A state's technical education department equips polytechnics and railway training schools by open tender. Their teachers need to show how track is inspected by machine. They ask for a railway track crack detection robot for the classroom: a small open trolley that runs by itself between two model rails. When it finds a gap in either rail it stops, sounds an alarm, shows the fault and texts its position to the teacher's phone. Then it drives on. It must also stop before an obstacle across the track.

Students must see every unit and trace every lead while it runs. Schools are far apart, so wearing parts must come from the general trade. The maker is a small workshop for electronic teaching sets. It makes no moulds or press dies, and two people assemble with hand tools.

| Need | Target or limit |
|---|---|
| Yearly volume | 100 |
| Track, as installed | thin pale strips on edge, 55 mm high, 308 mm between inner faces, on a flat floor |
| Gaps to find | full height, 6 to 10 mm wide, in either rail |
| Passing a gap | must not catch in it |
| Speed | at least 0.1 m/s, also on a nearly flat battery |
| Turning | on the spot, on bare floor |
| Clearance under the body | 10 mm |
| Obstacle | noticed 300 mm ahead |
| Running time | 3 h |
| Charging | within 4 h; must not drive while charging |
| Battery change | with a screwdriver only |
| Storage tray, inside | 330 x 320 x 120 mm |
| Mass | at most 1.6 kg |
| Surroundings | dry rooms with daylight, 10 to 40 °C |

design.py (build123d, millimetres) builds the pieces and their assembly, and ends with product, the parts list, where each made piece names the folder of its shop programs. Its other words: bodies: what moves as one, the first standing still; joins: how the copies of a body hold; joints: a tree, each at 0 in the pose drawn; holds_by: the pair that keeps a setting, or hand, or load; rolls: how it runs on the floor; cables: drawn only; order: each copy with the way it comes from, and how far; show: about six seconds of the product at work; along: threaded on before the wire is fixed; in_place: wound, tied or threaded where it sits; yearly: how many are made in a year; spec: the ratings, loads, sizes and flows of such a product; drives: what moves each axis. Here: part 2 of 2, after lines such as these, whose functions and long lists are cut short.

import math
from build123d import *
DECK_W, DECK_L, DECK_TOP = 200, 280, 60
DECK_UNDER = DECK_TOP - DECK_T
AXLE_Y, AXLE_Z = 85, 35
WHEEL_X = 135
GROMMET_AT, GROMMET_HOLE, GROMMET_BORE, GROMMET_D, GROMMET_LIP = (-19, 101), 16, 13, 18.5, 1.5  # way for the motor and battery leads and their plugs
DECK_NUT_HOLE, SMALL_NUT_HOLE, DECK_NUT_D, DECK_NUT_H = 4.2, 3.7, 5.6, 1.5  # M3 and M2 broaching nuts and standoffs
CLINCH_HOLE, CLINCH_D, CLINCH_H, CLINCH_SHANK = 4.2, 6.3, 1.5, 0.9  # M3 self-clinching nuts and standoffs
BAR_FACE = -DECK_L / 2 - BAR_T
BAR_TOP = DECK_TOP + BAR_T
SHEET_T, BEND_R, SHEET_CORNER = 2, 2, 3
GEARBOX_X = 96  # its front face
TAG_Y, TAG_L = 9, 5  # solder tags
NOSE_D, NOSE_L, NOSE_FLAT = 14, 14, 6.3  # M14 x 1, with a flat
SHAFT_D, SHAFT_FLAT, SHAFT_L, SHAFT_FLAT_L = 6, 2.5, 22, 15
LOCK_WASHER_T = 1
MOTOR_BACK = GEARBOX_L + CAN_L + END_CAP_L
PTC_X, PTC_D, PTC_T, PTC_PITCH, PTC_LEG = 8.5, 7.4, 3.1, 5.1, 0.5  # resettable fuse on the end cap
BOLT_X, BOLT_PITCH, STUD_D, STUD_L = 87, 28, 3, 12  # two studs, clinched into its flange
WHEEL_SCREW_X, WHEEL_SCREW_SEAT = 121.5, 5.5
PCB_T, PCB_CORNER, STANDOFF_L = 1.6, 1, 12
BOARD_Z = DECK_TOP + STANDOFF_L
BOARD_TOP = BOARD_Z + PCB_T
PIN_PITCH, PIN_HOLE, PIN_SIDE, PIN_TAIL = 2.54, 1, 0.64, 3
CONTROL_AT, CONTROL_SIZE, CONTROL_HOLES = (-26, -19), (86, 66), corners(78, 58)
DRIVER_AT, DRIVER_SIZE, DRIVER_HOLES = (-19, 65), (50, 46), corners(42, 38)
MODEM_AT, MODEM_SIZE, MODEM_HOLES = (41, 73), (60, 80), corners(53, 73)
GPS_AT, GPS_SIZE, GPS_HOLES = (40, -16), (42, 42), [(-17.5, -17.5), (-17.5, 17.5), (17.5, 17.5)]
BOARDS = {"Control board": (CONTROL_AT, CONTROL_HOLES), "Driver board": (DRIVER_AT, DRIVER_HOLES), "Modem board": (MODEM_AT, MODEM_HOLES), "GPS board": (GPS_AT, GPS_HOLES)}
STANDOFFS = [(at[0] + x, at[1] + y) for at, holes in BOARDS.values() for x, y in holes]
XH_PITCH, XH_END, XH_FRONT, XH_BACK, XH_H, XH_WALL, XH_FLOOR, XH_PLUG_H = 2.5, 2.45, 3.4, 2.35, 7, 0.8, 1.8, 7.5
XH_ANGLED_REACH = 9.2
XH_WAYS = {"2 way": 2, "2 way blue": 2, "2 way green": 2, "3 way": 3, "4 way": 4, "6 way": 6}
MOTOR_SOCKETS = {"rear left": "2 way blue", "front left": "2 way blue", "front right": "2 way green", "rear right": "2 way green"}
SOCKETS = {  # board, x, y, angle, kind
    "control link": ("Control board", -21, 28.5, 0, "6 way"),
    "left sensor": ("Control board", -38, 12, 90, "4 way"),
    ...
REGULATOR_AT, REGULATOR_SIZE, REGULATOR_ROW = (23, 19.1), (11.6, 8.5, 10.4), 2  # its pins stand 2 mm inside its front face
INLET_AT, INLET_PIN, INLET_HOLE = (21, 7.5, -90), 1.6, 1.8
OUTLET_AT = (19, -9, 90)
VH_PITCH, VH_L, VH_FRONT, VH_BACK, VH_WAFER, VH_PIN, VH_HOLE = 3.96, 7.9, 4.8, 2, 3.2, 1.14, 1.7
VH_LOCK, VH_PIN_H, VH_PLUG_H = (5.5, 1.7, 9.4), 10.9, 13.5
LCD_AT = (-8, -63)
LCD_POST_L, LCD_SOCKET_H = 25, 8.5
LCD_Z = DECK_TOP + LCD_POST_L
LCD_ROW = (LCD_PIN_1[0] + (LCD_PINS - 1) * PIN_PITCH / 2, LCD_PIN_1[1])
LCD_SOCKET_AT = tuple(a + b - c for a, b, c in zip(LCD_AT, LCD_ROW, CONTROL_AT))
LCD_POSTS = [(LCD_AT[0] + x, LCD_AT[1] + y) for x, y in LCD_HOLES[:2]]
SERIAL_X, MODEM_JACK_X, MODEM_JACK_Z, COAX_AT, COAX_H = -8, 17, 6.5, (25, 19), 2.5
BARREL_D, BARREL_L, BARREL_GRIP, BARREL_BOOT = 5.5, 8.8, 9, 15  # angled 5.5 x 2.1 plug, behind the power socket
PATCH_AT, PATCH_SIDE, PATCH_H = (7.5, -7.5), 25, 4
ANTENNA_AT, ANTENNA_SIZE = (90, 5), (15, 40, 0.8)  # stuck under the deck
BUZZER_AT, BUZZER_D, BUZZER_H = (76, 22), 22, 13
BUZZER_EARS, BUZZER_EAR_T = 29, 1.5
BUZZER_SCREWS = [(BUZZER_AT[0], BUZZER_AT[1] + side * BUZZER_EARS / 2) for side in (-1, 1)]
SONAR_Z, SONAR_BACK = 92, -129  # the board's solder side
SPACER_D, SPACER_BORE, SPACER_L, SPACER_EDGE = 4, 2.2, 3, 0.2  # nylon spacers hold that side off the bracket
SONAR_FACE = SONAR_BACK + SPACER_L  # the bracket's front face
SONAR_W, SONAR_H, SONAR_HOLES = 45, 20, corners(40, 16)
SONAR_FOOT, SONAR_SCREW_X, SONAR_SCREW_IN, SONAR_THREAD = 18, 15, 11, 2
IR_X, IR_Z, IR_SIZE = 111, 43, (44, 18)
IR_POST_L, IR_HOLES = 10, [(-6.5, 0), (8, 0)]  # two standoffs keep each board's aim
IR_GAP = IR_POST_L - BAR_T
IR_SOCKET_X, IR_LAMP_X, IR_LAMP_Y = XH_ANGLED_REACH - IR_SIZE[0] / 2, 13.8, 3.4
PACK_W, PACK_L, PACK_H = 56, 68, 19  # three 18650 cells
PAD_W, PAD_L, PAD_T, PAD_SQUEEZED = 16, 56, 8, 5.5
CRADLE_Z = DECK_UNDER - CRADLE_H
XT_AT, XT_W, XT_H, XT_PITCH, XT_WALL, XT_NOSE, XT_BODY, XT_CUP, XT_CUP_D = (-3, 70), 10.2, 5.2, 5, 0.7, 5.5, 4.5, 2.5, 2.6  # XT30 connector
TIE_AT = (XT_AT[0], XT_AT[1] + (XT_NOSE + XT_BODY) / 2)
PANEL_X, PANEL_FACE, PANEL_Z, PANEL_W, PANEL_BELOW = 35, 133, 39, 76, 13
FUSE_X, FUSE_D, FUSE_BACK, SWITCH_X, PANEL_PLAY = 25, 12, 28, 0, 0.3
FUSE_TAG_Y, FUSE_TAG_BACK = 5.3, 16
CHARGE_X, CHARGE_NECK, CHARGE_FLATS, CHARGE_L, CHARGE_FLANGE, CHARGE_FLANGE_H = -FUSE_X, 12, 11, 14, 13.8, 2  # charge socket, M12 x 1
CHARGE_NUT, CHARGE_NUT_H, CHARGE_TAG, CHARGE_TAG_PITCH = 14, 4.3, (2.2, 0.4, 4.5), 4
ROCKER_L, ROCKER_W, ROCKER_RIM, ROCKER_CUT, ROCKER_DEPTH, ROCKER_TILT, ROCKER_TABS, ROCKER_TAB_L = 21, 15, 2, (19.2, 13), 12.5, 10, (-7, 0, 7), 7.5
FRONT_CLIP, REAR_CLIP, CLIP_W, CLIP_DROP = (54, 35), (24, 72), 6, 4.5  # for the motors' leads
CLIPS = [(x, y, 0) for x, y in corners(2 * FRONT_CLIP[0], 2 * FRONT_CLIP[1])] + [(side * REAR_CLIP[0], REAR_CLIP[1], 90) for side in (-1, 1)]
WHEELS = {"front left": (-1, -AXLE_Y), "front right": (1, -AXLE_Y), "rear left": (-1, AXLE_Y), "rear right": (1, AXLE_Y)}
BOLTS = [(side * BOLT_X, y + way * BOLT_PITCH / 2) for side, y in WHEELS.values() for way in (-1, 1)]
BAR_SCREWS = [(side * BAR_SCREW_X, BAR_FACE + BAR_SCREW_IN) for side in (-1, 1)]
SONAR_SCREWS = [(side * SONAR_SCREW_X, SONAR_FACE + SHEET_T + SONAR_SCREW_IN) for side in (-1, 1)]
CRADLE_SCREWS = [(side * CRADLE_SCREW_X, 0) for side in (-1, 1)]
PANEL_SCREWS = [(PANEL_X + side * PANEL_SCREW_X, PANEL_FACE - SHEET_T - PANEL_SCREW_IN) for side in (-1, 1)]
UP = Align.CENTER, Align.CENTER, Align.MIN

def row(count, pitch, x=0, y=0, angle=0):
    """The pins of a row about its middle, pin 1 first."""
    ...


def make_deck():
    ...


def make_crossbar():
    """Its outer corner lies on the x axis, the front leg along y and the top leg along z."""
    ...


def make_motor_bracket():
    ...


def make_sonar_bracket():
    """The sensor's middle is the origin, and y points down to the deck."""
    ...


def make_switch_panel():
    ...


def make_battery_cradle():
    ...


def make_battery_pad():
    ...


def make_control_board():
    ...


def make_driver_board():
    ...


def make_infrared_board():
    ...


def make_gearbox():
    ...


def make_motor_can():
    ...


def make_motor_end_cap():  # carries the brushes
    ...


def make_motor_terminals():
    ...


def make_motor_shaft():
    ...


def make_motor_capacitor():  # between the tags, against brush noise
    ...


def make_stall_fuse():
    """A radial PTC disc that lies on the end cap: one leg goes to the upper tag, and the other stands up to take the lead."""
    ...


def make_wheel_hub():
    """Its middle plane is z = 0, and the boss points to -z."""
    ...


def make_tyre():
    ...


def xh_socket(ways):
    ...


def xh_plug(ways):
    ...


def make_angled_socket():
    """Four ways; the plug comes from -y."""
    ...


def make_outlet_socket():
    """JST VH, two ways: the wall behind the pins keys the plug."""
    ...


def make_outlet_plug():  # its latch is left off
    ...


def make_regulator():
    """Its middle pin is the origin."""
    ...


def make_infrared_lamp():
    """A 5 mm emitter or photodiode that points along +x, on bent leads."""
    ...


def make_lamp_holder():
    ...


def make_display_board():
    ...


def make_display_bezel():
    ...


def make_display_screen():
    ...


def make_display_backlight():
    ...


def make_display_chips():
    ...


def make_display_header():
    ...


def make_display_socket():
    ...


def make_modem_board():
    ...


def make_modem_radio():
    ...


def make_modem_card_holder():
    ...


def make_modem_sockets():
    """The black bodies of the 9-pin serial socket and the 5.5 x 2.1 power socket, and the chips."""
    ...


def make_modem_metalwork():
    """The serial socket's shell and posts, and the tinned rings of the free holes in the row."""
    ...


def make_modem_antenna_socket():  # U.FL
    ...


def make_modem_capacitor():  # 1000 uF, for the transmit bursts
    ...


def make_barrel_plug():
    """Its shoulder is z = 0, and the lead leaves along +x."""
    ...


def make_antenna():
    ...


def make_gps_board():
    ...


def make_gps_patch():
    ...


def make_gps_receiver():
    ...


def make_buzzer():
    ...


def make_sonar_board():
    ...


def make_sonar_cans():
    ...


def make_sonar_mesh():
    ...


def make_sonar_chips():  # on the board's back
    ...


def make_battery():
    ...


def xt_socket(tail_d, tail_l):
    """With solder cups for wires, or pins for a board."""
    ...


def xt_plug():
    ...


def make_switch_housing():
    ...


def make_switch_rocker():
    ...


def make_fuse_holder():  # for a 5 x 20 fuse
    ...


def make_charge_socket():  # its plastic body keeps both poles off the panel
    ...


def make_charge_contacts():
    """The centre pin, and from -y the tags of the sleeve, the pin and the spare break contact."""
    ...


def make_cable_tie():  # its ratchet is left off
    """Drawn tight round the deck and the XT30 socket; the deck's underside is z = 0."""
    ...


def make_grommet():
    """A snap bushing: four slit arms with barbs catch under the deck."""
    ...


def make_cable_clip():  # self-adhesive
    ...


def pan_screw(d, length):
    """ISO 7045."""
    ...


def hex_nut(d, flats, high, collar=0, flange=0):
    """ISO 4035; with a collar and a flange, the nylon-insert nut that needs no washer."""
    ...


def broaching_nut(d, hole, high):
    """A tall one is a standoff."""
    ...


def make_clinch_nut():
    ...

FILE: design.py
def make_stud():  # its head lies flush in the sheet and is left off
    with BuildPart() as stud:
        Cylinder(STUD_D / 2, STUD_L, align=UP)
        chamfer(stud.edges().sort_by(Axis.Z)[-1], 0.12 * STUD_D)
    return stud.part


def ring(bore, outside, high):
    with BuildPart() as sleeve:
        Cylinder(outside / 2, high, align=UP)
        Hole(bore / 2)
    return sleeve.part


def make_spacer():
    with BuildPart() as spacer:
        Cylinder(SPACER_D / 2, SPACER_L, align=UP)
        chamfer(spacer.edges().filter_by(GeomType.CIRCLE), SPACER_EDGE)
        Hole(SPACER_BORE / 2)
    return spacer.part


def hex_standoff(d, flats, length):
    with BuildPart() as standoff:
        with BuildSketch():
            RegularPolygon(flats / 2, 6, major_radius=False)
            Circle(d / 2, mode=Mode.SUBTRACT)
        extrude(amount=length)
    return standoff.part


# ---------------------------------------------------------------- places

def on_axle(side, y, x):
    """A frame on a wheel's axis, x from the middle: z points outward, y up."""
    return Plane((side * x, y, AXLE_Z), x_dir=(0, side, 0), z_dir=(side, 0, 0)).location


def axles(x):
    return [on_axle(side, y, x) for side, y in WHEELS.values()]


def upright(places, z):
    return [Location((x, y, z)) for x, y in places]


def hanging(places, z):
    return [Location((x, y, z), (180, 0, 0)) for x, y in places]


def on_board(board, x=0, y=0, angle=0):
    face = SONAR * FLIP if board == "Sonar board" else Location((*BOARDS[board][0], BOARD_TOP))
    return face * Location((x, y, 0), (0, 0, angle))


def sockets_of(kind):
    return [name for name, socket in SOCKETS.items() if socket[4] == kind]


def socket_place(name):
    return on_board(*SOCKETS[name][:4])


def plug_place(name):
    return socket_place(name) * Pos(0, 0, XH_FLOOR)


FLIP = Rot(180, 0, 0)
LCD = Location((*LCD_AT, LCD_Z))
REGULATOR = on_board("Control board", *REGULATOR_AT)
SONAR_BRACKET = Plane((0, SONAR_FACE + SHEET_T, SONAR_Z), x_dir=(-1, 0, 0), z_dir=(0, -1, 0)).location
SONAR = Location((0, SONAR_BACK, SONAR_Z), (90, 0, 0))
PANEL = Plane((PANEL_X, PANEL_FACE - SHEET_T, PANEL_Z), x_dir=(-1, 0, 0), z_dir=(0, 1, 0)).location
XT = Location((*XT_AT, DECK_UNDER - XT_H / 2), (90, 0, 0))
PANEL_FRONT = PANEL * Pos(0, 0, SHEET_T)
SWITCH = PANEL_FRONT * Pos(SWITCH_X, 0)
CHARGE = PANEL_FRONT * Pos(CHARGE_X, 0)
INLET = on_board("Driver board", *INLET_AT) * Pos(0, 0, XT_NOSE + XT_BODY)
OUTLET = on_board("Driver board", *OUTLET_AT)
BARREL = on_board("Modem board") * Location((MODEM_JACK_X, MODEM_SIZE[1] / 2, MODEM_JACK_Z), (-90, 0, 0))
INFRARED = [Plane((side * IR_X, BAR_FACE - IR_GAP, IR_Z), x_dir=(side, 0, 0), z_dir=(0, -1, 0)).location for side in (-1, 1)]
EMITTERS, PHOTODIODES = [[board * Pos(IR_LAMP_X, side * IR_LAMP_Y, PCB_T) for board in INFRARED] for side in (1, -1)]
IR_SOCKETS = [board * Location((IR_SOCKET_X, 0, PCB_T), (0, 0, -90)) for board in INFRARED]
IR_PLUGS = [socket * Location((0, XH_H - XH_ANGLED_REACH - XH_FLOOR, XH_FRONT), (90, 0, 0)) for socket in IR_SOCKETS]

if __name__ == "__main__":
    bracket, hub, tyre, infrared_board = make_motor_bracket(), make_wheel_hub(), make_tyre(), make_infrared_board()
    gearbox, can, end_cap, tags, shaft, capacitor = make_gearbox(), make_motor_can(), make_motor_end_cap(), make_motor_terminals(), make_motor_shaft(), make_motor_capacitor()
    m3x6, m3x8, m2x6, m2x8, stud, spacer = pan_screw(3, 6), pan_screw(3, 8), pan_screw(2, 6), pan_screw(2, 8), make_stud(), make_spacer()
    deck_nut, small_deck_nut, clinch_nut = broaching_nut(3, DECK_NUT_HOLE, DECK_NUT_H), broaching_nut(2, SMALL_NUT_HOLE, DECK_NUT_H), make_clinch_nut()
    lock_nut = hex_nut(3, 5.5, 3.2, 1.6, 8)
    nose_nut, nose_washer = hex_nut(NOSE_D, 21, 7), ring(15, 24, LOCK_WASHER_T)  # the washer's teeth are left off
    standoff, post, infrared_post = broaching_nut(3, DECK_NUT_HOLE, STANDOFF_L), hex_standoff(2, 4, LCD_POST_L), ring(3, CLINCH_HOLE, IR_POST_L)
    socket = {ways: xh_socket(ways) for ways in (2, 3, 4, 6)}
    plug = {ways: xh_plug(ways) for ways in (2, 3, 4, 6)}
    angled_socket, lamp, holder, clip, stall_fuse = make_angled_socket(), make_infrared_lamp(), make_lamp_holder(), make_cable_clip(), make_stall_fuse()
    assembly = Compound(children=[
        Location((0, 0, DECK_TOP)) * make_deck(),  # Deck-1
        Location((0, BAR_FACE, BAR_TOP), (-90, 0, 0)) * make_crossbar(),  # Crossbar-1
        *[place * bracket for place in axles(GEARBOX_X)],  # Motor bracket
        *[place * gearbox for place in axles(GEARBOX_X)],  # Gearbox
        *[place * can for place in axles(GEARBOX_X)],  # Motor can
        *[place * end_cap for place in axles(GEARBOX_X)],  # Motor end cap
        *[place * tags for place in axles(GEARBOX_X)],  # Motor terminals
        *[place * shaft for place in axles(GEARBOX_X)],  # Motor shaft
        *[place * capacitor for place in axles(GEARBOX_X - MOTOR_BACK - TAG_L + 1.5)],  # Suppression capacitor
        *[place * stall_fuse for place in axles(GEARBOX_X - MOTOR_BACK)],  # Stall fuse
        *[place * nose_washer for place in axles(GEARBOX_X + SHEET_T)],  # Nose washer
        *[place * nose_nut for place in axles(GEARBOX_X + SHEET_T + LOCK_WASHER_T)],  # Nose nut
        *[place * hub for place in axles(WHEEL_X)],  # Wheel hub
        *[place * tyre for place in axles(WHEEL_X)],  # Tyre
        *[place * Location((0, WHEEL_SCREW_SEAT, 0), (-90, 0, 0)) * m3x8 for place in axles(WHEEL_SCREW_X)],  # Wheel screw with thread lock
        *[place * stud for place in upright(BOLTS, DECK_UNDER - SHEET_T)],  # Bracket stud
        *[place * lock_nut for place in upright(BOLTS, DECK_TOP)],  # Lock nut
        *[place * m3x8 for place in upright(BAR_SCREWS, BAR_TOP) + upright(SONAR_SCREWS, DECK_TOP + SHEET_T) + upright(PANEL_SCREWS, DECK_TOP)],  # Frame screw
        *[place * standoff for place in upright(STANDOFFS, DECK_TOP)],  # Standoff
        *[place * deck_nut for place in upright(CRADLE_SCREWS, DECK_TOP) + hanging(BAR_SCREWS + SONAR_SCREWS, DECK_UNDER)],  # Deck nut
        *[place * small_deck_nut for place in hanging(BUZZER_SCREWS, DECK_UNDER)],  # Small deck nut
        *[place * clinch_nut for place in hanging(PANEL_SCREWS, DECK_UNDER - SHEET_T)],  # Clinch nut
        *[place * m3x8 for place in hanging(CRADLE_SCREWS, DECK_UNDER - SHEET_T)],  # Deck screw
        *[place * m3x6 for place in upright(STANDOFFS, BOARD_TOP)],  # Board screw
        Location((*CONTROL_AT, BOARD_Z)) * make_control_board(),  # Control board-1
        REGULATOR * make_regulator(),  # Regulator-1
        on_board("Control board", *LCD_SOCKET_AT) * make_display_socket(),  # Display socket-1
        Location((*DRIVER_AT, BOARD_Z)) * make_driver_board(),  # Driver board-1
        INLET * xt_socket(INLET_PIN, PIN_TAIL),  # Inlet socket-1
        INLET * xt_plug(),  # Inlet plug-1
        OUTLET * make_outlet_socket(),  # Outlet socket-1
        OUTLET * Pos(0, 0, VH_WAFER) * make_outlet_plug(),  # Outlet plug-1
        *[socket_place(name) * socket[2] for name in sockets_of("2 way")],  # Socket 2 way
        *[socket_place(name) * socket[2] for name in sockets_of("2 way blue")],  # Socket 2 way blue
        *[socket_place(name) * socket[2] for name in sockets_of("2 way green")],  # Socket 2 way green
        *[socket_place(name) * socket[3] for name in sockets_of("3 way")],  # Socket 3 way
        *[socket_place(name) * socket[4] for name in sockets_of("4 way")],  # Socket 4 way
        *[socket_place(name) * socket[6] for name in sockets_of("6 way")],  # Socket 6 way
        *[plug_place(name) * plug[2] for name in sockets_of("2 way")],  # Plug 2 way
        *[plug_place(name) * plug[2] for name in sockets_of("2 way blue")],  # Plug 2 way blue
        *[plug_place(name) * plug[2] for name in sockets_of("2 way green")],  # Plug 2 way green
        *[plug_place(name) * plug[3] for name in sockets_of("3 way")],  # Plug 3 way
        *[plug_place(name) * plug[4] for name in sockets_of("4 way")],  # Plug 4 way
        *[plug_place(name) * plug[6] for name in sockets_of("6 way")],  # Plug 6 way
        LCD * make_display_board(),  # Display board-1
        LCD * Pos(0, 0, PCB_T) * make_display_bezel(),  # Display bezel-1
        LCD * Pos(0, 0, PCB_T) * make_display_screen(),  # Display screen-1
        LCD * Pos(0, 0, PCB_T) * make_display_backlight(),  # Display backlight-1
        LCD * make_display_chips(),  # Display chips-1
        LCD * Pos(*LCD_ROW) * make_display_header(),  # Display header-1
        *[place * post for place in upright(LCD_POSTS, DECK_TOP)],  # Display post
        *[place * m2x6 for place in hanging(LCD_POSTS, DECK_UNDER) + upright(LCD_POSTS, LCD_Z + PCB_T) + upright(BUZZER_SCREWS, DECK_TOP + BUZZER_EAR_T)],  # Small screw
        *[SONAR * Pos(x, y, PCB_T) * m2x8 for x, y in SONAR_HOLES],  # Sonar screw
        *[SONAR * Pos(x, y, -SPACER_L) * spacer for x, y in SONAR_HOLES],  # Sonar spacer
        Location((*MODEM_AT, BOARD_Z)) * make_modem_board(),  # Modem board-1
        on_board("Modem board") * make_modem_radio(),  # Modem radio-1
        on_board("Modem board") * make_modem_card_holder(),  # Modem card holder-1
        on_board("Modem board") * make_modem_sockets(),  # Modem sockets-1
        on_board("Modem board") * make_modem_metalwork(),  # Modem metalwork-1
        on_board("Modem board", *COAX_AT) * make_modem_antenna_socket(),  # Modem antenna socket-1
        on_board("Modem board") * make_modem_capacitor(),  # Modem capacitor-1
        BARREL * make_barrel_plug(),  # Barrel plug-1
        Location((*ANTENNA_AT, DECK_UNDER)) * make_antenna(),  # Antenna-1
        Location((*GPS_AT, BOARD_Z)) * make_gps_board(),  # GPS board-1
        on_board("GPS board", *PATCH_AT) * make_gps_patch(),  # GPS patch-1
        on_board("GPS board") * make_gps_receiver(),  # GPS receiver-1
        Location((*BUZZER_AT, DECK_TOP)) * make_buzzer(),  # Buzzer-1
        SONAR_BRACKET * make_sonar_bracket(),  # Sonar bracket-1
        SONAR * make_sonar_board(),  # Sonar board-1
        SONAR * Pos(0, 0, PCB_T) * make_sonar_cans(),  # Sonar cans-1
        SONAR * Pos(0, 0, PCB_T) * make_sonar_mesh(),  # Sonar mesh-1
        SONAR * make_sonar_chips(),  # Sonar chips-1
        *[place * infrared_board for place in INFRARED],  # Infrared board
        *[place * lamp for place in EMITTERS],  # Infrared emitter
        *[place * lamp for place in PHOTODIODES],  # Photodiode
        *[place * holder for place in EMITTERS + PHOTODIODES],  # Black holder
        *[place * angled_socket for place in IR_SOCKETS],  # Angled socket
        *[place * plug[4] for place in IR_PLUGS],  # Plug 4 way
        *[place * Pos(x, y, -IR_POST_L) * infrared_post for place in INFRARED for x, y in IR_HOLES],  # Infrared standoff
        *[place * Pos(x, y, PCB_T) * m3x6 for place in INFRARED for x, y in IR_HOLES],  # Infrared screw
        Location((0, 0, CRADLE_Z)) * make_battery_cradle(),  # Battery cradle-1
        Location((0, 0, CRADLE_Z + SHEET_T)) * make_battery(),  # Battery-1
        Location((0, 0, DECK_UNDER - PAD_T)) * make_battery_pad(),  # Battery pad-1
        XT * xt_socket(XT_CUP_D, XT_CUP),  # Battery socket-1
        XT * xt_plug(),  # Battery plug-1
        Location((*TIE_AT, DECK_UNDER)) * make_cable_tie(),  # Cable tie-1
        PANEL * make_switch_panel(),  # Switch panel-1
        SWITCH * make_switch_housing(),  # Power switch-1
        SWITCH * Location((0, 0, ROCKER_RIM / 2), (0, -ROCKER_TILT, 0)) * make_switch_rocker(),  # Switch rocker-1
        PANEL_FRONT * Pos(FUSE_X, 0) * make_fuse_holder(),  # Fuse holder-1
        PANEL * Pos(FUSE_X, 0) * FLIP * hex_nut(FUSE_D, 14, 2),  # Fuse holder nut-1
        CHARGE * make_charge_socket(),  # Charge socket-1
        CHARGE * make_charge_contacts(),  # Charge contacts-1
        PANEL * Pos(CHARGE_X, 0) * FLIP * hex_nut(CHARGE_NECK, CHARGE_NUT, CHARGE_NUT_H),  # Charge socket nut-1
        Location((*GROMMET_AT, DECK_TOP)) * make_grommet(),  # Grommet-1
        *[Location((x, y, DECK_UNDER), (0, 0, angle)) * clip for x, y, angle in CLIPS],  # Cable clip
    ])

# ---------------------------------------------------------------- product

THICK_WIRE, WIRE, THIN_WIRE, WIRE_GAP = 2.1, 1.5, 1.1, 0.1  # 1, 0.5 and 0.25 mm2


def copies(name, first, last=None):
    """The copies 1 to first of a piece, or first to last."""
    return [f"{name}-{k}" for k in (range(first, last + 1) if last else range(1, first + 1))]


def socket_copy(name, half="Socket"):
    kind = SOCKETS[name][4]
    return f"{half} {kind}-{sockets_of(kind).index(name) + 1}"


def board_sockets(board):
    return [socket_copy(name) for name, socket in SOCKETS.items() if socket[0] == board]


def thread(male, d, pitch, start, end):
    return [{"male": male, "d": d, "pitch": pitch, "from": start, "to": end}]


def bought(name, material, finish, grams, **more):
    return {"bought": name, "material": material, "finish": finish, "grams": grams, **more}


def put(names, way, travel=40):
    return {"put": names, "from": way, "travel": travel}


def group(name, *steps):
    return {"group": name, "steps": list(steps)}


def spot(place, x=0, y=0, z=0):
    return tuple((place * Pos(x, y, z)).position)


def plug_top(name):
    return plug_place(name) * Pos(0, 0, XH_PLUG_H)


def cable(d, colour, *stations):
    """A lead through its stations; each is a point, or a point and the way that the lead runs there."""
    points = [Vector(station[0] if len(station) == 2 else station) for station in stations]
    ways = [Vector(station[1]) if len(station) == 2 else (points[k] - points[k - 1]).normalized() + (points[k + 1] - points[k]).normalized() for k, station in enumerate(stations)]
    return {"d": d, "finish": f"{colour} plastic", "through": [["chassis", tuple(point), tuple(way.normalized())] for point, way in zip(points, ways)]}


def loom(colours, start, *stations, end, d=THIN_WIRE, pitches=(XH_PITCH, XH_PITCH)):
    """Wires side by side, contact to contact; None leaves a way empty. An end is a place with its contacts along x, which the wires leave along z."""
    path = [start.position, *map(Vector, stations), end.position]
    across = [(after - before).cross(Vector(RISE)).normalized() for before, after in zip(path, path[2:])]
    pitch = math.copysign(d + WIRE_GAP, across[0].dot(start.x_axis.direction))
    return [cable(d, colour, (spot(start, k * pitches[0]), start.z_axis.direction), *[tuple(Vector(at) + way * k * pitch) for at, way in zip(stations, across)],
                  (spot(end, k * pitches[1]), -end.z_axis.direction)) for colour, (k, _) in zip(colours, row(len(colours), 1)) if colour]


def through_grommet(x, y):
    at = GROMMET_AT[0] + x, GROMMET_AT[1] + y
    return ((*at, DECK_TOP + GROMMET_LIP), FALL), ((*at, DECK_UNDER - GROMMET_LIP), FALL)


def motor_leads(wheel, stations, forks):
    """From the wheel's plug through the front half of the grommet and the clips; they fork to the stall fuse's leg and the lower tag."""
    side, y = WHEELS[wheel]
    plug, tags, z = plug_top(f"{wheel} motor"), on_axle(side, y, GEARBOX_X - MOTOR_BACK - TAG_L), DECK_UNDER - CLIP_DROP
    if y > 0:
        clips = [((side * (REAR_CLIP[0] + way * CLIP_W / 2), REAR_CLIP[1], z), (side, 0, 0)) for way in (-1, 1)]
    else:
        clips = [((side * FRONT_CLIP[0], -end * FRONT_CLIP[1] - way * CLIP_W / 2, z), FRONT) for end in (-1, 1) for way in (-1, 1)]
    leads = []
    for pole, colour, tag, fork in zip((-0.5, 0.5), (BROWN, BLACK), ((PTC_X + PTC_PITCH / 2, TAG_Y + PTC_LEG), (0, -TAG_Y)), forks):
        step = pole * (THIN_WIRE + WIRE_GAP)
        start, seat = spot(plug, pole * XH_PITCH), (2 * list(MOTOR_SOCKETS).index(wheel) - 3) * (THIN_WIRE + WIRE_GAP) + step
        lay = lambda at: (at[0], at[1], at[2] - step)
        leads.append(cable(THIN_WIRE, colour, (start, RISE), (0.85 * start[0] + 0.15 * GROMMET_AT[0], start[1] + 5, start[2] + 5), ((start[0] + GROMMET_AT[0] + seat) / 2, start[1] + 12, start[2] - 4),
                           *through_grommet(seat, -2.5), *map(lay, stations), *[(lay(at), way) for at, way in clips], fork, (spot(tags, *tag), (side, 0, 0))))
    return leads


RISE, FALL, REAR, FRONT, LEFT, RIGHT = (0, 0, 1), (0, 0, -1), (0, 1, 0), (0, -1, 0), (-1, 0, 0), (1, 0, 0)
GEARMOTOR = "gear motor 37 mm, central shaft, 12 V, 60 rpm, 0.15 N m, 50 to 1"
DISPLAY = "character LCD module 1602, 16 x 2, 80 x 36, 5 V"
WHEEL = "robot wheel 70 x 20, ribbed rubber tyre on a plastic hub, 6 mm D bore with cross hole"
MODEM = "GSM modem board SIM900, 60 x 80, holes 53 x 73, 12 V barrel socket, 2 A in bursts, TTL pin row, with SIM card"
GPS = "GPS receiver module NEO-6M, 5 V, with 25 mm patch antenna"
ULTRASONIC = "ultrasonic sensor module HC-SR04, 5 V"
ROCKER = "snap-in rocker switch KCD1, 1-pole changeover, 10 A"
CHARGE_SOCKET = "DC barrel socket, panel 5.5 x 2.5, M12, 24 V 5 A"
HOUSINGS = {"2 way blue": "#1f5fb4 plastic", "2 way green": "#5f8f72 plastic"}
IR_PLUG_COPIES = copies("Plug 4 way", len(sockets_of("4 way")) + 1, len(sockets_of("4 way")) + 2)
MODEM_PARTS = "radio", "card holder", "sockets", "metalwork", "antenna socket", "capacitor"
BOARD_SCREWS = len(STANDOFFS)


def gearmotor(k):
    return [f"{name}-{k}" for name in ("Gearbox", "Motor can", "Motor end cap", "Motor terminals", "Motor shaft")]


def wheel_steps(k, side):
    """Bracket, motor and wheel are built on the bench, and go up into the deck as one."""
    out, inward = (side, 0, 0), (-side, 0, 0)
    return [
        group(f"drive {k}", {"put": [f"Motor bracket-{k}"]}, put(copies("Bracket stud", 2 * k - 1, 2 * k), FALL, 30),
              group(f"motor {k}", {"put": gearmotor(k)}, put([f"Stall fuse-{k}", f"Suppression capacitor-{k}"], inward, 10)),
              put([f"@motor {k}"], inward, 40), put([f"Nose washer-{k}"], out), put([f"Nose nut-{k}"], out),
              put([f"Wheel hub-{k}", f"Tyre-{k}"], out, 25), put([f"Wheel screw with thread lock-{k}"], RISE, 15)),
        put([f"@drive {k}"], FALL),
        put(copies("Lock nut", 2 * k - 1, 2 * k), RISE, 25),
    ]


def infrared_steps(k, side):
    lamps = f"Infrared emitter-{k}", f"Photodiode-{k}"
    return [
        *[group(f"lamp {n}", {"put": [lamp]}, put([f"Black holder-{n}"], (side, 0, 0), 15)) for n, lamp in zip((k, k + 2), lamps)],
        group(f"infrared {k}", {"put": [f"Infrared board-{k}"]}, put([f"Angled socket-{k}"], FRONT, 10), *[put([f"@lamp {n}"], FRONT, 10) for n in (k, k + 2)]),
        put([f"@infrared {k}"], FRONT, 20),
        put(copies("Infrared screw", 2 * k - 1, 2 * k), FRONT, 15),
    ]


RED, BROWN, ORANGE, BLACK, GREY, WHITE, YELLOW = "#a3281f", "#5a2a22", "#c98a52", "black", "#77787c", "#d8d6cf", "#cfc68a"
PACK_PLUS, PACK_MINUS = [(x, PACK_L / 2, CRADLE_Z + SHEET_T + PACK_H / 2) for x, _ in row(2, XT_PITCH, PACK_W / 3)]
PLUG_PLUS, PLUG_MINUS = [spot(XT, x, 0, XT_BODY + XT_CUP) for x, _ in row(2, XT_PITCH)]
SOCKET_PLUS, SOCKET_MINUS = [spot(XT, x, 0, -XT_NOSE - XT_BODY - XT_CUP) for x, _ in row(2, XT_PITCH)]
INLET_PLUS, INLET_MINUS = [spot(INLET, x, 0, XT_BODY + XT_CUP) for x, _ in row(2, XT_PITCH)]
FUSE_IN, FUSE_OUT = spot(PANEL_FRONT, FUSE_X, 0, -FUSE_BACK), spot(PANEL_FRONT, FUSE_X, -FUSE_TAG_Y - 1, -FUSE_TAG_BACK)
SWITCH_CHARGE, SWITCH_IN, SWITCH_OUT = [spot(SWITCH, x, 0, -ROCKER_DEPTH - ROCKER_TAB_L) for x in ROCKER_TABS]
CHARGE_MINUS, CHARGE_PLUS = [spot(CHARGE, 0, y, -CHARGE_L - CHARGE_TAG[2]) for y in (-CHARGE_TAG_PITCH, 0)]
IR_LEAD_ENDS = [place * Pos(0, 0, XH_PLUG_H) for place in IR_PLUGS]
OUTLET_LEAD_END = OUTLET * Pos(0, 0, VH_WAFER + VH_PLUG_H)
BARREL_LEAD_END = Plane(spot(BARREL, BARREL_BOOT, 0, BARREL_GRIP / 2), x_dir=REAR, z_dir=RIGHT).location
BUZZER_LEAD_END = Plane((BUZZER_AT[0] - BUZZER_D / 2, BUZZER_AT[1], DECK_TOP + 3), x_dir=REAR, z_dir=LEFT).location

product = {
    "name": "Railway track crack detection robot",
    "yearly": 100,
    "pieces": {
        "Deck": {"folder": "deck", "material": "phenolic laminate", "finish": "#2f3d78 plastic"},
        "Crossbar": {"folder": "crossbar", "material": "aluminium 6063-T6", "finish": "anodised aluminium"},
        "Motor bracket": {"folder": "motor_bracket", "material": "mild steel S235", "finish": "zinc steel"},
        "Sonar bracket": {"folder": "sonar_bracket", "material": "aluminium 5052-H32", "finish": "aluminium",
                          "threads": [tapped for x, y in SONAR_HOLES for tapped in thread(False, SONAR_THREAD, 0.4, [x, y, SHEET_T], [x, y, 0])]},
        "Switch panel": {"folder": "switch_panel", "material": "aluminium 5052-H32", "finish": "aluminium"},
        "Battery cradle": {"folder": "battery_cradle", "material": "aluminium 5052-H32", "finish": "aluminium"},
        "Battery pad": {"folder": "battery_pad", "material": "foam", "finish": "black foam"},  # drawn at its free 8 mm; the pack squeezes it to 5.5
        "Control board": {"folder": "control_board", "material": "FR4", "finish": "white"},
        "Driver board": {"folder": "driver_board", "material": "FR4", "finish": "green"},
        "Infrared board": {"folder": "infrared_board", "material": "FR4", "finish": "blue"},
        "Wheel hub": bought(WHEEL, "PP", "#dcdad6 plastic", 14),
        "Tyre": bought(WHEEL, "rubber NR", "black rubber", 17),
        "Gearbox": bought(GEARMOTOR, "pa6", "#4a4c52 plastic", 30, threads=thread(True, NOSE_D, 1, [0, 0, NOSE_L], [0, 0, 0])),
        "Motor can": bought(GEARMOTOR, "steel", "zinc steel", 43),
        "Motor end cap": bought(GEARMOTOR, "pa6", "white plastic", 3.8),
        "Motor terminals": bought(GEARMOTOR, "brass", "brass", 0.12),
        "Motor shaft": bought(GEARMOTOR, "steel", "steel", 9, threads=thread(False, 3, 0.5, [0, SHAFT_FLAT, WHEEL_SCREW_X - GEARBOX_X], [0, -SHAFT_D / 2, WHEEL_SCREW_X - GEARBOX_X])),
        "Suppression capacitor": bought("ceramic disc capacitor 100 nF 50 V", "ceramic, tinned copper leads", "#c9803a plastic", 0.2),
        "Stall fuse": bought("resettable PTC fuse MF-R040, radial, holds 0.4 A, trips at 0.8 A, 60 V", "epoxy, tinned copper leads", "#d9b23a plastic", 0.3),
        "Nose washer": bought("toothed lock washer DIN 6797 M14", "steel", "zinc steel", 1.5),
        "Nose nut": {"bought": "ISO4035 M14x1", "finish": "blackened steel"},  # in this fine pitch it is sold as DIN 439
        "Wheel screw with thread lock": {"bought": "ISO7045 M3x8", "finish": "blackened steel"},
        "Bracket stud": {"bought": "STUD M3x12"},
        "Frame screw": {"bought": "ISO7045 M3x8"},  # this and every other screw is set with medium thread lock
        "Deck screw": {"bought": "ISO7045 M3x8"},
        "Board screw": {"bought": "ISO7045 M3x6"},
        "Infrared screw": {"bought": "ISO7045 M3x6"},
        "Small screw": {"bought": "ISO7045 M2x6"},
        "Sonar screw": {"bought": "ISO7045 M2x8"},
        "Sonar spacer": bought("round spacer M2 x 3, bore 2.2, outside 4, nylon", "pa6", "natural white nylon", 0.03),
        "Clinch nut": {"bought": "CLINCH M3"},
        "Infrared standoff": {"bought": "STANDOFF M3x10"},
        "Lock nut": bought("nylon-insert flange nut M3, 5.5 across flats, flange 8", "steel", "zinc steel", 0.8, threads=thread(False, 3, 0.5, [0, 0, 0], [0, 0, 4.8])),
        "Deck nut": bought("knurled broaching nut M3 for laminate, hole 4.2", "steel", "zinc steel", 0.3, threads=thread(False, 3, 0.5, [0, 0, -DECK_NUT_H], [0, 0, DECK_NUT_H])),
        "Small deck nut": bought("knurled broaching nut M2 for laminate, hole 3.7", "steel", "zinc steel", 0.3, threads=thread(False, 2, 0.4, [0, 0, -DECK_NUT_H], [0, 0, DECK_NUT_H])),
        "Standoff": bought("knurled broaching standoff M3 x 12 for laminate, hole 4.2", "steel", "blackened steel", 1.7, threads=thread(False, 3, 0.5, [0, 0, -DECK_NUT_H], [0, 0, STANDOFF_L])),
        "Display post": bought("hexagon standoff M2 x 25, female-female, 4 across flats, aluminium", "aluminium 6061-T6", "black anodised aluminium", 0.7, threads=thread(False, 2, 0.4, [0, 0, 0], [0, 0, LCD_POST_L])),
        "Regulator": bought("switching regulator module, 5 V 1 A, 8 to 28 V in, 3 pins as a 7805", "epoxy, tinned pins", "black plastic", 2),
        "Display socket": bought("pin header, female 1x16, 2.54 mm pitch, 8.5 mm high", "pbt, tinned bronze contacts", "black plastic", 0.7),
        "Inlet socket": bought("XT30 board connector, male, upright, 2 pins, 15 A", "pa66, gilded brass pins", "black plastic", 0.7),
        "Inlet plug": bought("XT30 cable plug, female, 2 contacts, 15 A", "pa66, gilded brass contacts", "black plastic", 0.8),
        "Outlet socket": bought("JST VH board connector, 2 pins, 3.96 mm, 10 A", "pa66, tinned brass pins", "black plastic", 0.6),
        "Outlet plug": bought("JST VH cable plug, 2 contacts, 3.96 mm, 10 A", "pa66, tinned bronze contacts", "black plastic", 0.8),
        "Barrel plug": bought("DC barrel plug 5.5 x 2.1, angled, 24 V 5 A", "pvc, nickelled brass contacts", "black plastic", 3),
        **{f"Socket {kind}": bought(f"JST XH board connector, {ways} pins, 2.5 mm, 3 A", "pa66, tinned brass pins", HOUSINGS.get(kind, "#e6e2d4 plastic"), ways / 10) for kind, ways in XH_WAYS.items()},
        **{f"Plug {kind}": bought(f"JST XH cable plug, {ways} contacts, 2.5 mm, 3 A", "pa66, tinned bronze contacts", HOUSINGS.get(kind, "#e6e2d4 plastic"), ways / 10) for kind, ways in XH_WAYS.items()},
        "Angled socket": bought("JST XH board connector, 4 pins, side entry, 2.5 mm, 3 A", "pa66, tinned brass pins", "#e6e2d4 plastic", 0.5),
        "Display board": bought(DISPLAY, "glass-filled epoxy board", "#2c6b45 plastic", 8.8),
        "Display bezel": bought(DISPLAY, "mild steel", "black paint", 8),
        "Display screen": bought(DISPLAY, "glass and acrylic light guide", "#4f7f72, lit", 15.2),
        "Display backlight": bought(DISPLAY, "acrylic", "white plastic", 0.2),
        "Display chips": bought(DISPLAY, "epoxy", "black plastic", 0.9),
        "Display header": bought("pin header 1x16, 2.54 mm pitch, straight", "pbt, brass pins", "black plastic", 1),
        # The modem takes 12 V at its own power socket and talks through its own pin row
        "Modem board": bought(MODEM, "glass-filled epoxy board", "#1f6b45 plastic", 15),
        "Modem radio": bought(MODEM, "tinned steel", "#dfe2e2 paint", 5),
        "Modem card holder": bought(MODEM, "stainless steel", "stainless steel", 1.5),
        "Modem sockets": bought(MODEM, "pbt", "black plastic", 8),

        "Modem metalwork": bought(MODEM, "tinned steel", "nickel", 4),
        "Modem antenna socket": bought(MODEM, "lcp, gilded contacts", "brass", 0.03),
        "Modem capacitor": bought(MODEM, "aluminium", "#1c3560 plastic", 1.8),
        "Antenna": bought("self-adhesive GSM antenna 40 x 15, with coaxial lead", "glass-filled epoxy board", "black plastic", 2),
        "GPS board": bought(GPS, "glass-filled epoxy board", "#22385e plastic", 5.5),
        "GPS patch": bought(GPS, "ceramic", "#c4c8d8 paint", 10),
        "GPS receiver": bought(GPS, "tinned steel", "#566176 paint", 1.6),
        "Buzzer": bought("piezo buzzer 22 mm, 3 to 24 V, 10 mA, with ears and two leads", "abs", "black plastic", 5),
        "Sonar board": bought(ULTRASONIC, "glass-filled epoxy board", "#56679c plastic", 3),
        "Sonar cans": bought(ULTRASONIC, "aluminium", "aluminium", 4.4),
        "Sonar mesh": bought(ULTRASONIC, "steel gauze", "black paint", 0.2),
        "Sonar chips": bought(ULTRASONIC, "epoxy", "black plastic", 0.4),
        "Infrared emitter": bought("infrared LED 5 mm, 940 nm, 20 mA", "epoxy, tinned leads", "clear", 0.3),
        "Photodiode": bought("infrared photodiode 5 mm, daylight filter", "epoxy, tinned leads", "black plastic", 0.3),
        "Black holder": bought("right-angle holder for a 5 mm lens, black nylon", "pa66", "black plastic", 0.2),
        "Battery": bought("lithium-ion battery pack, 3 x 18650 high-drain cells, 11.1 V 2.2 Ah, 10 A, with balancing protection board and thermistor", "cells in pvc sleeve", "#2456b0 plastic", 150),
        "Battery socket": bought("XT30 cable connector, male, 2 pins, 15 A", "pa66, gilded brass pins", "#e0b422 plastic", 0.7),
        "Battery plug": bought("XT30 cable plug, female, 2 contacts, 15 A", "pa66, gilded brass contacts", "#e0b422 plastic", 0.8),
        "Power switch": bought(ROCKER, "pa66", "black plastic", 2.8),
        "Switch rocker": bought(ROCKER, "pa66", "black plastic", 0.9),
        "Fuse holder": bought("panel fuse holder M12, 10 A, with 5 x 20 fuse, 6.3 A slow", "pbt, brass tags", "black plastic", 6, threads=thread(True, FUSE_D, 1, [0, 0, -9], [0, 0, 0])),
        "Fuse holder nut": bought("thin panel nut M12x1, hexagon 14, 2 thick, brass", "brass", "nickel", 1, threads=thread(False, FUSE_D, 1, [0, 0, 0], [0, 0, 2])),
        "Charge socket": bought(CHARGE_SOCKET, "pa6, glass-filled", "black plastic", 2, threads=thread(True, CHARGE_NECK, 1, [0, 0, -CHARGE_L], [0, 0, 0])),
        "Charge contacts": bought(CHARGE_SOCKET, "brass, nickel-plated", "nickel", 0.55),
        "Charge socket nut": bought("panel nut M12x1, hexagon 14, 4.3 thick, brass, sold with the DC socket", "brass", "nickel", 2, threads=thread(False, CHARGE_NECK, 1, [0, 0, 0], [0, 0, CHARGE_NUT_H])),
        "Cable tie": bought("cable tie 3.6 x 140, nylon, 180 N", "pa66", "black plastic", 0.4, flexible=True),
        "Grommet": bought("open snap bushing for a 16 mm hole, bore 13, 3 mm panel", "pa66", "black plastic", 0.5, flexible=True),
        "Cable clip": bought("self-adhesive nylon cable clip, 12 x 12", "pa66", "natural white nylon", 0.4),
    },
    "bodies": {
        "chassis": ["Deck-1"],
        **{f"{name} wheel": [f"{piece}-{k}" for piece in ("Wheel hub", "Tyre", "Motor shaft", "Wheel screw with thread lock")] for k, name in enumerate(WHEELS, 1)},
        "rocker": ["Switch rocker-1"],
    },
    "joins": [
        *[[stud, f"Motor bracket-{k}", "press"] for k in range(1, 5) for stud in copies("Bracket stud", 2 * k - 1, 2 * k)],
        *[[f"Stall fuse-{k}", f"Motor terminals-{k}", "solder"] for k in range(1, 5)],
        *[[f"Stall fuse-{k}", f"Motor end cap-{k}", "glue"] for k in range(1, 5)],
        *[[f"Suppression capacitor-{k}", f"Motor terminals-{k}", "solder"] for k in range(1, 5)],
        *[[socket_copy(name), f"{socket[0]}-1", "solder"] for name, socket in SOCKETS.items()],
        *[[socket_copy(name, "Plug"), socket_copy(name), "press"] for name in SOCKETS],  # every plug holds by its sprung contacts and pulls out by hand
        *[[f"{piece}-1", "Control board-1", "solder"] for piece in ("Regulator", "Display socket")],
        *[[f"{piece}-1", "Driver board-1", "solder"] for piece in ("Inlet socket", "Outlet socket")],
        *[[f"{piece} plug-1", f"{piece} socket-1", "press"] for piece in ("Inlet", "Outlet", "Battery")],
        ["Barrel plug-1", "Modem sockets-1", "press"],
        *[[f"{piece}-{k}", f"Infrared board-{k}", "solder"] for piece in ("Infrared emitter", "Photodiode", "Angled socket") for k in (1, 2)],
        *[[plug, f"Angled socket-{k}", "press"] for k, plug in enumerate(IR_PLUG_COPIES, 1)],
        *[[holder, lamp, "press"] for holder, lamp in zip(copies("Black holder", 4), copies("Infrared emitter", 2) + copies("Photodiode", 2))],
        *[[holder, board, "glue"] for holder, board in zip(copies("Black holder", 4), 2 * copies("Infrared board", 2))],
        *[[name, "Crossbar-1", "press"] for name in copies("Infrared standoff", 4)],
        *[[name, "Switch panel-1", "press"] for name in copies("Clinch nut", 2)],
        ["Display header-1", "Display board-1", "solder"],
        ["Display header-1", "Display socket-1", "press"],
        *[[f"Modem {part}-1", "Modem board-1", "solder"] for part in MODEM_PARTS],
        ["Power switch-1", "Switch panel-1", "snap"],
        ["Grommet-1", "Deck-1", "snap"],
        *[[name, "Deck-1", "press"] for name in copies("Deck nut", 6) + copies("Small deck nut", 2) + copies("Standoff", BOARD_SCREWS)],
        *[["Cable tie-1", name, "tie"] for name in ("Battery socket-1", "Deck-1")],
        *[[name, "Deck-1", "glue"] for name in ["Antenna-1", "Battery pad-1", *copies("Cable clip", len(CLIPS))]],  # self-adhesive
    ],
    "joints": [
        *[{"name": f"{name} wheel", "type": "hinge", "on": "chassis", "moves": f"{name} wheel", "at": [side * (GEARBOX_X + NOSE_L / 2), y, AXLE_Z], "axis": [1, 0, 0]} for name, (side, y) in WHEELS.items()],
        {"name": "power switch", "type": "hinge", "on": "chassis", "moves": "rocker", "at": spot(SWITCH, z=ROCKER_RIM / 2), "axis": [0, 0, 1], "range": [0, 2 * ROCKER_TILT], "holds_by": ["Power switch-1", "Switch rocker-1"]},
    ],
    # The motors' figures at 12 V; the pack's 11.1 V and the drop in bridge and stall fuse give 10% less speed and 20% less peak torque
    "drives": [{"joint": f"{name} wheel", "by": [f"Gearbox-{k}", f"Motor shaft-{k}"], "rated": 0.15, "peak": 0.45, "speed": 360, "brake": False} for k, name in enumerate(WHEELS, 1)],
    "rolls": {"along": FRONT, "wheels": [[f"{name} wheel", f"Tyre-{k}"] for k, name in enumerate(WHEELS, 1)]},
    # Battery rail, 11.1 V (9 to 12.6): pack (10 A) > XT30 connector > 6.3 A slow fuse > power switch (10 A) > XT30 inlet of the driver board, in 1 mm2 wire.
    #   Left motors (blue sockets): DRV8871 U1, limit 2.7 A. Right motors (green sockets): U2.
    #   Each motor (0.1 A running, 0.4 A rated, 1.2 A stalled) has its own plug, and a PTC fuse on its end cap that cuts it off when it stalls.
    #   Modem (2 A in bursts): 2.5 A fuse > VH outlet > barrel plug. Control board (0.1 A): 0.5 A PTC fuse > six-way link, with the four bridge inputs.
    # Charging, 12.6 V 1 A from a lithium charger, 2.5 h: charge socket (5 A, centre plus) > the switch's off contact > fuse > XT30 connector > pack, in 0.5 mm2 wire
    #   to the switch and from the sleeve to the XT30's minus cup. The robot can't run while it charges, and the socket is dead while it runs.
    #   The XT30 is parted only to change the pack.
    # 5 V rail, 0.2 A, from the switching regulator on the control board: controller, display (plugged in), two infrared boards (lamps PB3, levels ADC4 and ADC5),
    #   ultrasonic sensor (PD7, PB0), GPS (PD4) and buzzer (transistor on PB5). Modem: 2.8 V serial, shifted to PD0 and PD1. Bridges: PD5, PD6, PB1, PB2.
    #   All four-way sockets have one order (5 V, out, in, ground), and no lead brings the battery rail to a plug that fits a 5 V socket.
    # There are no brakes, encoders or stop button: the bridges short the motors to stop, and the power switch cuts them off.
    #   a sudden fall by a quarter is a crack, and a slow change is drift, which it steers against. Its program is loaded through the ISP header, and is no part of this design.
    # Motors and switch panel get their leads and plugs on the bench. Solder joints, sleeves and crimped contacts are not drawn
    "cables": [
        # Supply
        cable(THICK_WIRE, RED, (PACK_PLUS, REAR), (12, 44, 38), (0, 47, 38), (-6, 52, 49), (PLUG_PLUS, REAR)),
        cable(THICK_WIRE, BLACK, (PACK_MINUS, REAR), (17, 47, 38), (5, 51, 39), (-1, 54, 49), (PLUG_MINUS, REAR)),
        cable(THICK_WIRE, RED, (SOCKET_PLUS, REAR), (-2, 93, 47), (FUSE_IN, (1, 2, 0))),
        cable(THICK_WIRE, RED, (FUSE_OUT, (0, -1, -0.4)), (16, 104, 32), (29, 102, 35), (SWITCH_IN, REAR)),
        cable(THICK_WIRE, RED, (INLET_PLUS, RISE), (-5, 80, 101), (-18, 98, 90), *through_grommet(-1, 4), (-11, 105, 44), (6, 102, 47), (19, 101, 45), (26, 105, 41), (SWITCH_OUT, REAR)),
        cable(THICK_WIRE, BLACK, (INLET_MINUS, RISE), (-1, 80, 102), (-10, 94, 89), *through_grommet(2, 2), (-11, 102, 47), (0, 96, 51), (SOCKET_MINUS, FRONT)),
        cable(WIRE, RED, (CHARGE_PLUS, FRONT), (51, 105, 39), (SWITCH_CHARGE, REAR)),
        cable(WIRE, BLACK, (CHARGE_MINUS, FRONT), (52, 104, 33), (36, 98, 37), (18, 94, 47), (7, 89, 52), (SOCKET_MINUS, (-1, -1, 0))),
        # Motors
        *motor_leads("rear left", [(-25, 90, 48), (-15, 78, 53)], [(-36, 73, 48), (-35, 79, 38)]),
        *motor_leads("front left", [(-26, 90, 45), (-28, 75, 48), (-39, 56, 48)], [(-39, -83, 46), (-38, -74, 33)]),
        *motor_leads("front right", [(-17, 88, 46), (0, 80, 41), (18, 65, 44), (39, 52, 50)], [(39, -66, 46), (38, -74, 33)]),
        *motor_leads("rear right", [(-12, 89, 48), (2, 84, 45), (14, 74, 50)], [(36, 84, 48), (35, 79, 38)]),
        # Between the boards
        *loom([GREY, WHITE, BLACK, WHITE, BROWN, RED], plug_top("driver link"), (-24, 41, 91), (-31, 35, 93), (-42, 26, 94), (-47, 19, 93), (-48, 15, 91), end=plug_top("control link")),
        *loom([WHITE, BLACK], OUTLET_LEAD_END, (5, 49, 99), (19, 34, 92), (36, 24, 87), (54, 29, 85), (68, 45, 81), (73, 63, 73), (64, 96, 63), (84, 118, 66), end=BARREL_LEAD_END, d=WIRE, pitches=(VH_PITCH, WIRE + WIRE_GAP)),
        *loom([YELLOW, BLACK, WHITE], plug_top("control modem"), (20, 4, 90), (35, 12, 93), (48, 26, 93), (53, 49, 90), (56, 83, 91), (50, 92, 91), end=plug_top("modem serial")),
        *loom([WHITE, None, GREY, BLACK], plug_top("control GPS"), (16, -19, 91), (24, -7, 92), (32, 0, 91), end=plug_top("GPS serial")),
        *loom([YELLOW, BLACK], plug_top("buzzer"), (15, -9, 91), (32, 3, 97), (50, 10, 88), (55, 17, 71), end=BUZZER_LEAD_END),
        cable(THIN_WIRE, WHITE, (spot(on_board("Modem board", *COAX_AT), z=COAX_H), RISE), (72, 87, 84), (85, 79, 78), (97, 70, 66), (103, 60, 56), (96, 46, 51),
              ((ANTENNA_AT[0], ANTENNA_AT[1] + ANTENNA_SIZE[1] / 2 - 1, DECK_UNDER - 2), FRONT)),
        # To the sensors
        *loom([RED, BROWN, RED, BROWN], plug_top("left sensor"), (-67, -15, 91), (-72, -45, 80), (-72, -100, 68), (-75, -128, 66), (-76, -145, 63), (-77, -153, 51), end=IR_LEAD_ENDS[0]),
        *loom([RED, BROWN, RED, BROWN], plug_top("right sensor"), (17, -36, 89), (31, -40, 83), (45, -55, 76), (69, -88, 72), (84, -116, 68), (89, -137, 66), (83, -150, 61), (78, -154, 50), end=IR_LEAD_ENDS[1]),
        *loom([ORANGE, WHITE, GREY, BROWN], plug_top("sonar module"), (2, -111, 82), (8, -96, 75), (14, -76, 72), (10, -58, 79), (7, -45, 80), (6, -38, 88), (4, -29, 91), end=plug_top("sonar")),
    ],
    "order": [
        {"put": ["Deck-1"]},
        put(copies("Deck nut", 3, 6) + copies("Small deck nut", 2), FALL, 15),
        put(["Grommet-1", *copies("Deck nut", 2), *copies("Standoff", BOARD_SCREWS)], RISE, 15),
        put(["Antenna-1", "Battery pad-1", *copies("Cable clip", len(CLIPS))], FALL, 15),
        group("panel", {"put": ["Switch panel-1"]}, put(copies("Clinch nut", 2), FALL, 15), put(["Power switch-1", "Switch rocker-1"], REAR, 25),
              put(["Fuse holder-1"], REAR, 35), put(["Fuse holder nut-1"], FRONT, 30),
              put(["Charge socket-1", "Charge contacts-1"], REAR, 25), put(["Charge socket nut-1"], FRONT, 25)),
        put(["@panel"], FALL),
        put(copies("Frame screw", 5, 6), RISE, 15),
        put(["Battery socket-1"], FALL, 15),
        {"put": ["Cable tie-1"], "in_place": "tied"},
        *[step for k, (side, y) in enumerate(WHEELS.values(), 1) for step in wheel_steps(k, side)],
        put(["Buzzer-1"], RISE, 20),
        put(copies("Small screw", 5, 6), RISE, 20),
        group("front", {"put": ["Crossbar-1"]}, put(copies("Infrared standoff", 4), REAR, 15), *infrared_steps(1, -1), *infrared_steps(2, 1)),
        put(["@front"], RISE),
        put(copies("Frame screw", 2), RISE, 15),
        group("sonar", {"put": ["Sonar bracket-1"]}, put(copies("Sonar spacer", 4), FRONT, 10),  # on the bench, with the bracket on its back
              group("sonar module", {"put": ["Sonar board-1", "Sonar cans-1", "Sonar mesh-1", "Sonar chips-1"]}, put(board_sockets("Sonar board"), REAR, 10)),
              put(["@sonar module"], FRONT, 20), put(copies("Sonar screw", 4), FRONT, 20)),
        put(["@sonar"], RISE),
        put(copies("Frame screw", 3, 4), RISE, 15),
        group("control", {"put": ["Control board-1"]}, put(["Regulator-1", "Display socket-1", *board_sockets("Control board")], RISE, 15)),
        put(["@control"], RISE),
        group("driver", {"put": ["Driver board-1"]}, put(["Inlet socket-1", "Outlet socket-1", *board_sockets("Driver board")], RISE, 15)),
        put(["@driver"], RISE),
        group("modem", {"put": [f"Modem {part}-1" for part in ("board", *MODEM_PARTS)]}, put(board_sockets("Modem board"), RISE, 15)),
        put(["@modem"], RISE),
        group("GPS", {"put": ["GPS board-1", "GPS patch-1", "GPS receiver-1"]}, put(board_sockets("GPS board"), RISE, 15)),
        put(["@GPS"], RISE),
        put(copies("Board screw", BOARD_SCREWS), RISE, 20),
        group("display", {"put": [f"Display {part}-1" for part in ("board", "bezel", "screen", "backlight", "chips")]},
              put(["Display header-1", *copies("Display post", 2)], FALL, 15), put(copies("Small screw", 3, 4), RISE, 20)),
        put(["@display"], RISE, 20),
        put(copies("Small screw", 2), FALL, 15),
        put(["Inlet plug-1", "Outlet plug-1", *[socket_copy(name, "Plug") for name in SOCKETS if name != "sonar module"]], RISE, 15),
        put(["Barrel plug-1", socket_copy("sonar module", "Plug")], REAR, 15),
        put(IR_PLUG_COPIES[:1], RIGHT, 15),
        put(IR_PLUG_COPIES[1:], LEFT, 15),
        group("battery", {"put": ["Battery cradle-1"]}, put(["Battery-1"], RISE, 30)),
        put(["@battery"], FALL),
        put(copies("Deck screw", 2), FALL, 15),
        put(["Battery plug-1"], FRONT, 10),
    ],
    "show": [
        {"move": {"power switch": 2 * ROCKER_TILT}, "seconds": 0.5},
        {"light": True, "seconds": 0.5},
        {"move": {"roll": 330}, "seconds": 2},
        {"light": True, "seconds": 1},
        {"move": {"roll": 270}, "seconds": 0.7},
        {"move": {"roll": 550}, "seconds": 1.6},
    ],
    "spec": {"grams": 1400, "volts": 11.1, "watts": 5.9, "run_hours": 3},
}
